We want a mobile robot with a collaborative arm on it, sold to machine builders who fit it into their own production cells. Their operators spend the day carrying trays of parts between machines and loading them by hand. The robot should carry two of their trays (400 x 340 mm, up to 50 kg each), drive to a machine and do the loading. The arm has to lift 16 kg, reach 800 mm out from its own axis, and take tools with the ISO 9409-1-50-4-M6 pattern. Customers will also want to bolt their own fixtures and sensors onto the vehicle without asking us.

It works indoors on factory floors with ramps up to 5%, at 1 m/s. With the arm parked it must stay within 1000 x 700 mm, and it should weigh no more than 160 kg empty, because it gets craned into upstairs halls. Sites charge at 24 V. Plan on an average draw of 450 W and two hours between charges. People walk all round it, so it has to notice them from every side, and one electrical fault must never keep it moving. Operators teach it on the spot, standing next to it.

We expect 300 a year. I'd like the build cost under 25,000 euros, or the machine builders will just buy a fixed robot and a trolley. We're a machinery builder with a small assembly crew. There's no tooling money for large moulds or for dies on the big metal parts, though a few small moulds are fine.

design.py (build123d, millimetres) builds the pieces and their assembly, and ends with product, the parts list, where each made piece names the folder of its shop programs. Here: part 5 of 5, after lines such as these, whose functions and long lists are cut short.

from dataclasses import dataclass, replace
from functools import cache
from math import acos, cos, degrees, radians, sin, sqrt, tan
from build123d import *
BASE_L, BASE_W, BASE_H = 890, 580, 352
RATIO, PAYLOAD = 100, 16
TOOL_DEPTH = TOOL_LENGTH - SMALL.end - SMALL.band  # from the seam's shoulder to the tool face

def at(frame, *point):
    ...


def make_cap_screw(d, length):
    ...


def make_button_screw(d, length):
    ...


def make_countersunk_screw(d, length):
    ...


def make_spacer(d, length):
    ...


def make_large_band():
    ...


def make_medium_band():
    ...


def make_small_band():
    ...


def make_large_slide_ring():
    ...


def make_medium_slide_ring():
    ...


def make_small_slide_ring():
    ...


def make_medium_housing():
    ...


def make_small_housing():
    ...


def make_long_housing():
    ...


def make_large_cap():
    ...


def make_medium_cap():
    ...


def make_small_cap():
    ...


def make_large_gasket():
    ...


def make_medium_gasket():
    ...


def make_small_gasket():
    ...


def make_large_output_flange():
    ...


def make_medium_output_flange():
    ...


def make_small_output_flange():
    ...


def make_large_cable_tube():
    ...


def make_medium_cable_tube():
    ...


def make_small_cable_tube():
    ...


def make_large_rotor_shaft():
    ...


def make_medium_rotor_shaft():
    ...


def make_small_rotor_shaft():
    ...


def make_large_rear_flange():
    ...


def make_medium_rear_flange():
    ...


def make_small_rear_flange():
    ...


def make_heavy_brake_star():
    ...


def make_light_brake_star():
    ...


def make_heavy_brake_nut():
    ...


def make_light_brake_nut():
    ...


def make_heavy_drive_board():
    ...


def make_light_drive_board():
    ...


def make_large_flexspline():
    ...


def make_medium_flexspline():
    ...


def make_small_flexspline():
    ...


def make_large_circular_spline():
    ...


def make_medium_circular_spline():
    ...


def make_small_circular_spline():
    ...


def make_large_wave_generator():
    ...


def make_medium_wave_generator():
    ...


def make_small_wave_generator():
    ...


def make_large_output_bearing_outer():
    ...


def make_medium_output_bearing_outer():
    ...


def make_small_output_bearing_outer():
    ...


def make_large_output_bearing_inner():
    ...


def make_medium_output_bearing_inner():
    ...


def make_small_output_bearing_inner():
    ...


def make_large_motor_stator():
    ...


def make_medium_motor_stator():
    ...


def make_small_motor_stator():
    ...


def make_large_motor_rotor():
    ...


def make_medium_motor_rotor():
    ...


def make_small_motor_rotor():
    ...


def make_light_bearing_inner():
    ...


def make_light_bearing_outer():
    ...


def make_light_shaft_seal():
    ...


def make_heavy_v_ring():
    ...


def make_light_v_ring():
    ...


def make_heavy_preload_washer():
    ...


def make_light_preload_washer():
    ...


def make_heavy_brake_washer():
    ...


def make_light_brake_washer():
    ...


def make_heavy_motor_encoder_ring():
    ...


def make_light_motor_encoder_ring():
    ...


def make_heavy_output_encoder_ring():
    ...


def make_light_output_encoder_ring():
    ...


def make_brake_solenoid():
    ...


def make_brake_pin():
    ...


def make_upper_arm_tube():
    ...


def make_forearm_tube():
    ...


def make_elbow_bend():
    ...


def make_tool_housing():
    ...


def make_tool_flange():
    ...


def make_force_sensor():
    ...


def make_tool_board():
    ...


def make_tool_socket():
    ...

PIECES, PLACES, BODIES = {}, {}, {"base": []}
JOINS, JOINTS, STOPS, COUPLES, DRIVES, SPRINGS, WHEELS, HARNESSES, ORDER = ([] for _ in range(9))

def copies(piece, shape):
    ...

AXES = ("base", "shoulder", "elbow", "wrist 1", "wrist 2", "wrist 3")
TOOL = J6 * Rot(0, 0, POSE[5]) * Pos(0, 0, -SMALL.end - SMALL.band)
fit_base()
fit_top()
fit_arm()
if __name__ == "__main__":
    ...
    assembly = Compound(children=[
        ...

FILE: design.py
        *copies("Large motor stator", make_large_motor_stator()),  # Large motor stator
        *copies("Large motor rotor", make_large_motor_rotor()),  # Large motor rotor
        *copies("Large rotor shaft", make_large_rotor_shaft()),  # Large rotor shaft
        *copies("Heavy preload washer", make_heavy_preload_washer()),  # Heavy preload washer
        *copies("Large rear flange", make_large_rear_flange()),  # Large rear flange
        *copies("Cap screw M4x12, thread lock", make_cap_screw(4, 12)),  # Cap screw M4x12, thread lock
        *copies("Large flexspline", make_large_flexspline()),  # Large flexspline
        *copies("Large circular spline", make_large_circular_spline()),  # Large circular spline
        *copies("Large wave generator", make_large_wave_generator()),  # Large wave generator
        *copies("Large output bearing outer", make_large_output_bearing_outer()),  # Large output bearing outer
        *copies("Large output bearing inner", make_large_output_bearing_inner()),  # Large output bearing inner
        *copies("Cap screw M5x35, thread lock", make_cap_screw(5, 35)),  # Cap screw M5x35, thread lock
        *copies("Large output flange", make_large_output_flange()),  # Large output flange
        *copies("Large cable tube", make_large_cable_tube()),  # Large cable tube
        *copies("Heavy V-ring", make_heavy_v_ring()),  # Heavy V-ring
        *copies("Heavy brake star", make_heavy_brake_star()),  # Heavy brake star
        *copies("Heavy brake washer", make_heavy_brake_washer()),  # Heavy brake washer
        *copies("Heavy brake nut", make_heavy_brake_nut()),  # Heavy brake nut
        *copies("Heavy motor encoder ring", make_heavy_motor_encoder_ring()),  # Heavy motor encoder ring
        *copies("Heavy output encoder ring", make_heavy_output_encoder_ring()),  # Heavy output encoder ring
        *copies("Brake solenoid", make_brake_solenoid()),  # Brake solenoid
        *copies("Brake pin", make_brake_pin()),  # Brake pin
        *copies("Cap screw M2.5x6, thread lock", make_cap_screw(2.5, 6)),  # Cap screw M2.5x6, thread lock
        *copies("Spacer M3x13", make_spacer(3, 13)),  # Spacer M3x13
        *copies("Heavy drive board", make_heavy_drive_board()),  # Heavy drive board
        *copies("Large gasket", make_large_gasket()),  # Large gasket
        *copies("Large cap", make_large_cap()),  # Large cap
        *copies("Button screw M3x16, nylon patch", make_button_screw(3, 16)),  # Button screw M3x16, nylon patch
        *copies("Button screw M3x30, nylon patch", make_button_screw(3, 30)),  # Button screw M3x30, nylon patch
        *copies("Medium housing", make_medium_housing()),  # Medium housing
        *copies("Medium motor stator", make_medium_motor_stator()),  # Medium motor stator
        *copies("Medium motor rotor", make_medium_motor_rotor()),  # Medium motor rotor
        *copies("Medium rotor shaft", make_medium_rotor_shaft()),  # Medium rotor shaft
        *copies("Medium rear flange", make_medium_rear_flange()),  # Medium rear flange
        *copies("Medium flexspline", make_medium_flexspline()),  # Medium flexspline
        *copies("Medium circular spline", make_medium_circular_spline()),  # Medium circular spline
        *copies("Medium wave generator", make_medium_wave_generator()),  # Medium wave generator
        *copies("Medium output bearing outer", make_medium_output_bearing_outer()),  # Medium output bearing outer
        *copies("Medium output bearing inner", make_medium_output_bearing_inner()),  # Medium output bearing inner
        *copies("Cap screw M4x30, thread lock", make_cap_screw(4, 30)),  # Cap screw M4x30, thread lock
        *copies("Medium output flange", make_medium_output_flange()),  # Medium output flange
        *copies("Medium cable tube", make_medium_cable_tube()),  # Medium cable tube
        *copies("Medium gasket", make_medium_gasket()),  # Medium gasket
        *copies("Medium cap", make_medium_cap()),  # Medium cap
        *copies("Small housing", make_small_housing()),  # Small housing
        *copies("Light shaft seal", make_light_shaft_seal()),  # Light shaft seal
        *copies("Light bearing outer", make_light_bearing_outer()),  # Light bearing outer
        *copies("Light bearing inner", make_light_bearing_inner()),  # Light bearing inner
        *copies("Small motor stator", make_small_motor_stator()),  # Small motor stator
        *copies("Small motor rotor", make_small_motor_rotor()),  # Small motor rotor
        *copies("Small rotor shaft", make_small_rotor_shaft()),  # Small rotor shaft
        *copies("Light preload washer", make_light_preload_washer()),  # Light preload washer
        *copies("Small rear flange", make_small_rear_flange()),  # Small rear flange
        *copies("Cap screw M3x10, thread lock", make_cap_screw(3, 10)),  # Cap screw M3x10, thread lock
        *copies("Small flexspline", make_small_flexspline()),  # Small flexspline
        *copies("Small circular spline", make_small_circular_spline()),  # Small circular spline
        *copies("Small wave generator", make_small_wave_generator()),  # Small wave generator
        *copies("Small output bearing outer", make_small_output_bearing_outer()),  # Small output bearing outer
        *copies("Small output bearing inner", make_small_output_bearing_inner()),  # Small output bearing inner
        *copies("Cap screw M3x22, thread lock", make_cap_screw(3, 22)),  # Cap screw M3x22, thread lock
        *copies("Small output flange", make_small_output_flange()),  # Small output flange
        *copies("Small cable tube", make_small_cable_tube()),  # Small cable tube
        *copies("Light V-ring", make_light_v_ring()),  # Light V-ring
        *copies("Cap screw M3x25, thread lock", make_cap_screw(3, 25)),  # Cap screw M3x25, thread lock
        *copies("Light brake star", make_light_brake_star()),  # Light brake star
        *copies("Light brake washer", make_light_brake_washer()),  # Light brake washer
        *copies("Light brake nut", make_light_brake_nut()),  # Light brake nut
        *copies("Light motor encoder ring", make_light_motor_encoder_ring()),  # Light motor encoder ring
        *copies("Light output encoder ring", make_light_output_encoder_ring()),  # Light output encoder ring
        *copies("Light drive board", make_light_drive_board()),  # Light drive board
        *copies("Small gasket", make_small_gasket()),  # Small gasket
        *copies("Small cap", make_small_cap()),  # Small cap
        *copies("Button screw M3x20, nylon patch", make_button_screw(3, 20)),  # Button screw M3x20, nylon patch
        *copies("Long housing", make_long_housing()),  # Long housing
        *copies("Large slide ring", make_large_slide_ring()),  # Large slide ring
        *copies("Countersunk screw M4x10, thread lock", make_countersunk_screw(4, 10)),  # Countersunk screw M4x10, thread lock
        *copies("Large band", make_large_band()),  # Large band
        *copies("Upper arm tube", make_upper_arm_tube()),  # Upper arm tube
        *copies("Medium band", make_medium_band()),  # Medium band
        *copies("Elbow bend", make_elbow_bend()),  # Elbow bend
        *copies("Medium slide ring", make_medium_slide_ring()),  # Medium slide ring
        *copies("Forearm tube", make_forearm_tube()),  # Forearm tube
        *copies("Countersunk screw M3x8, thread lock", make_countersunk_screw(3, 8)),  # Countersunk screw M3x8, thread lock
        *copies("Small band", make_small_band()),  # Small band
        *copies("Small slide ring", make_small_slide_ring()),  # Small slide ring
        *copies("Force sensor", make_force_sensor()),  # Force sensor
        *copies("Tool socket", make_tool_socket()),  # Tool socket
        *copies("Tool housing", make_tool_housing()),  # Tool housing
        *copies("Cap screw M3x16, thread lock", make_cap_screw(3, 16)),  # Cap screw M3x16, thread lock
        *copies("Tool flange", make_tool_flange()),  # Tool flange
        *copies("Cap screw M5x12, thread lock", make_cap_screw(5, 12)),  # Cap screw M5x12, thread lock
        *copies("Tool board", make_tool_board()),  # Tool board
    ])
    product = {
        "name": "Mobile robot with collaborative arm",
        "yearly": 300,
        "pieces": PIECES, "bodies": BODIES, "joins": JOINS, "joints": JOINTS, "stops": STOPS, "couples": COUPLES, "springs": SPRINGS, "drives": DRIVES, "harnesses": HARNESSES, "order": ORDER,
        "rolls": {"along": [1, 0, 0], "wheels": WHEELS},
        "tools": [{"on": "Tool flange-1", "at": at(TOOL, 0, 0, -TOOL_DEPTH), "payload_kg": PAYLOAD}],
        # The decks take what rack, arm and payload leave of the base's 200 kg. With empty decks the controller keeps the arm's moment over the front and sides under 140 N m,
        # so that no caster lifts.
        "carries": [{"on": ["Rack deck-1"], "newtons": 540}, {"on": ["Rack deck-2"], "newtons": 540}],
        "spec": {"grams": 143000, "size": [BASE_L, None, None], "volts": 24, "watts": 450, "run_hours": 2, "mates": [["Tool flange-1", "PCD 50"]]},
        "show": [{"move": {"roll": 400}, "seconds": 1.2},
                 {"move": {"base": -35, "shoulder": 48, "elbow": 17, "wrist 1": 67, "wrist 3": 90}, "seconds": 1.2},
                 {"move": {"base": 0, "shoulder": 0, "elbow": -25, "wrist 1": -23, "wrist 2": 60, "wrist 3": 180}, "seconds": 1},
                 {"move": {"base": 100, "shoulder": 70, "elbow": -30, "wrist 1": 42, "wrist 2": 0, "wrist 3": 360}, "seconds": 1.5},
                 {"move": {axis: 0 for axis in AXES}, "seconds": 2},
                 {"move": {"roll": 0}, "seconds": 1.4}],
    }
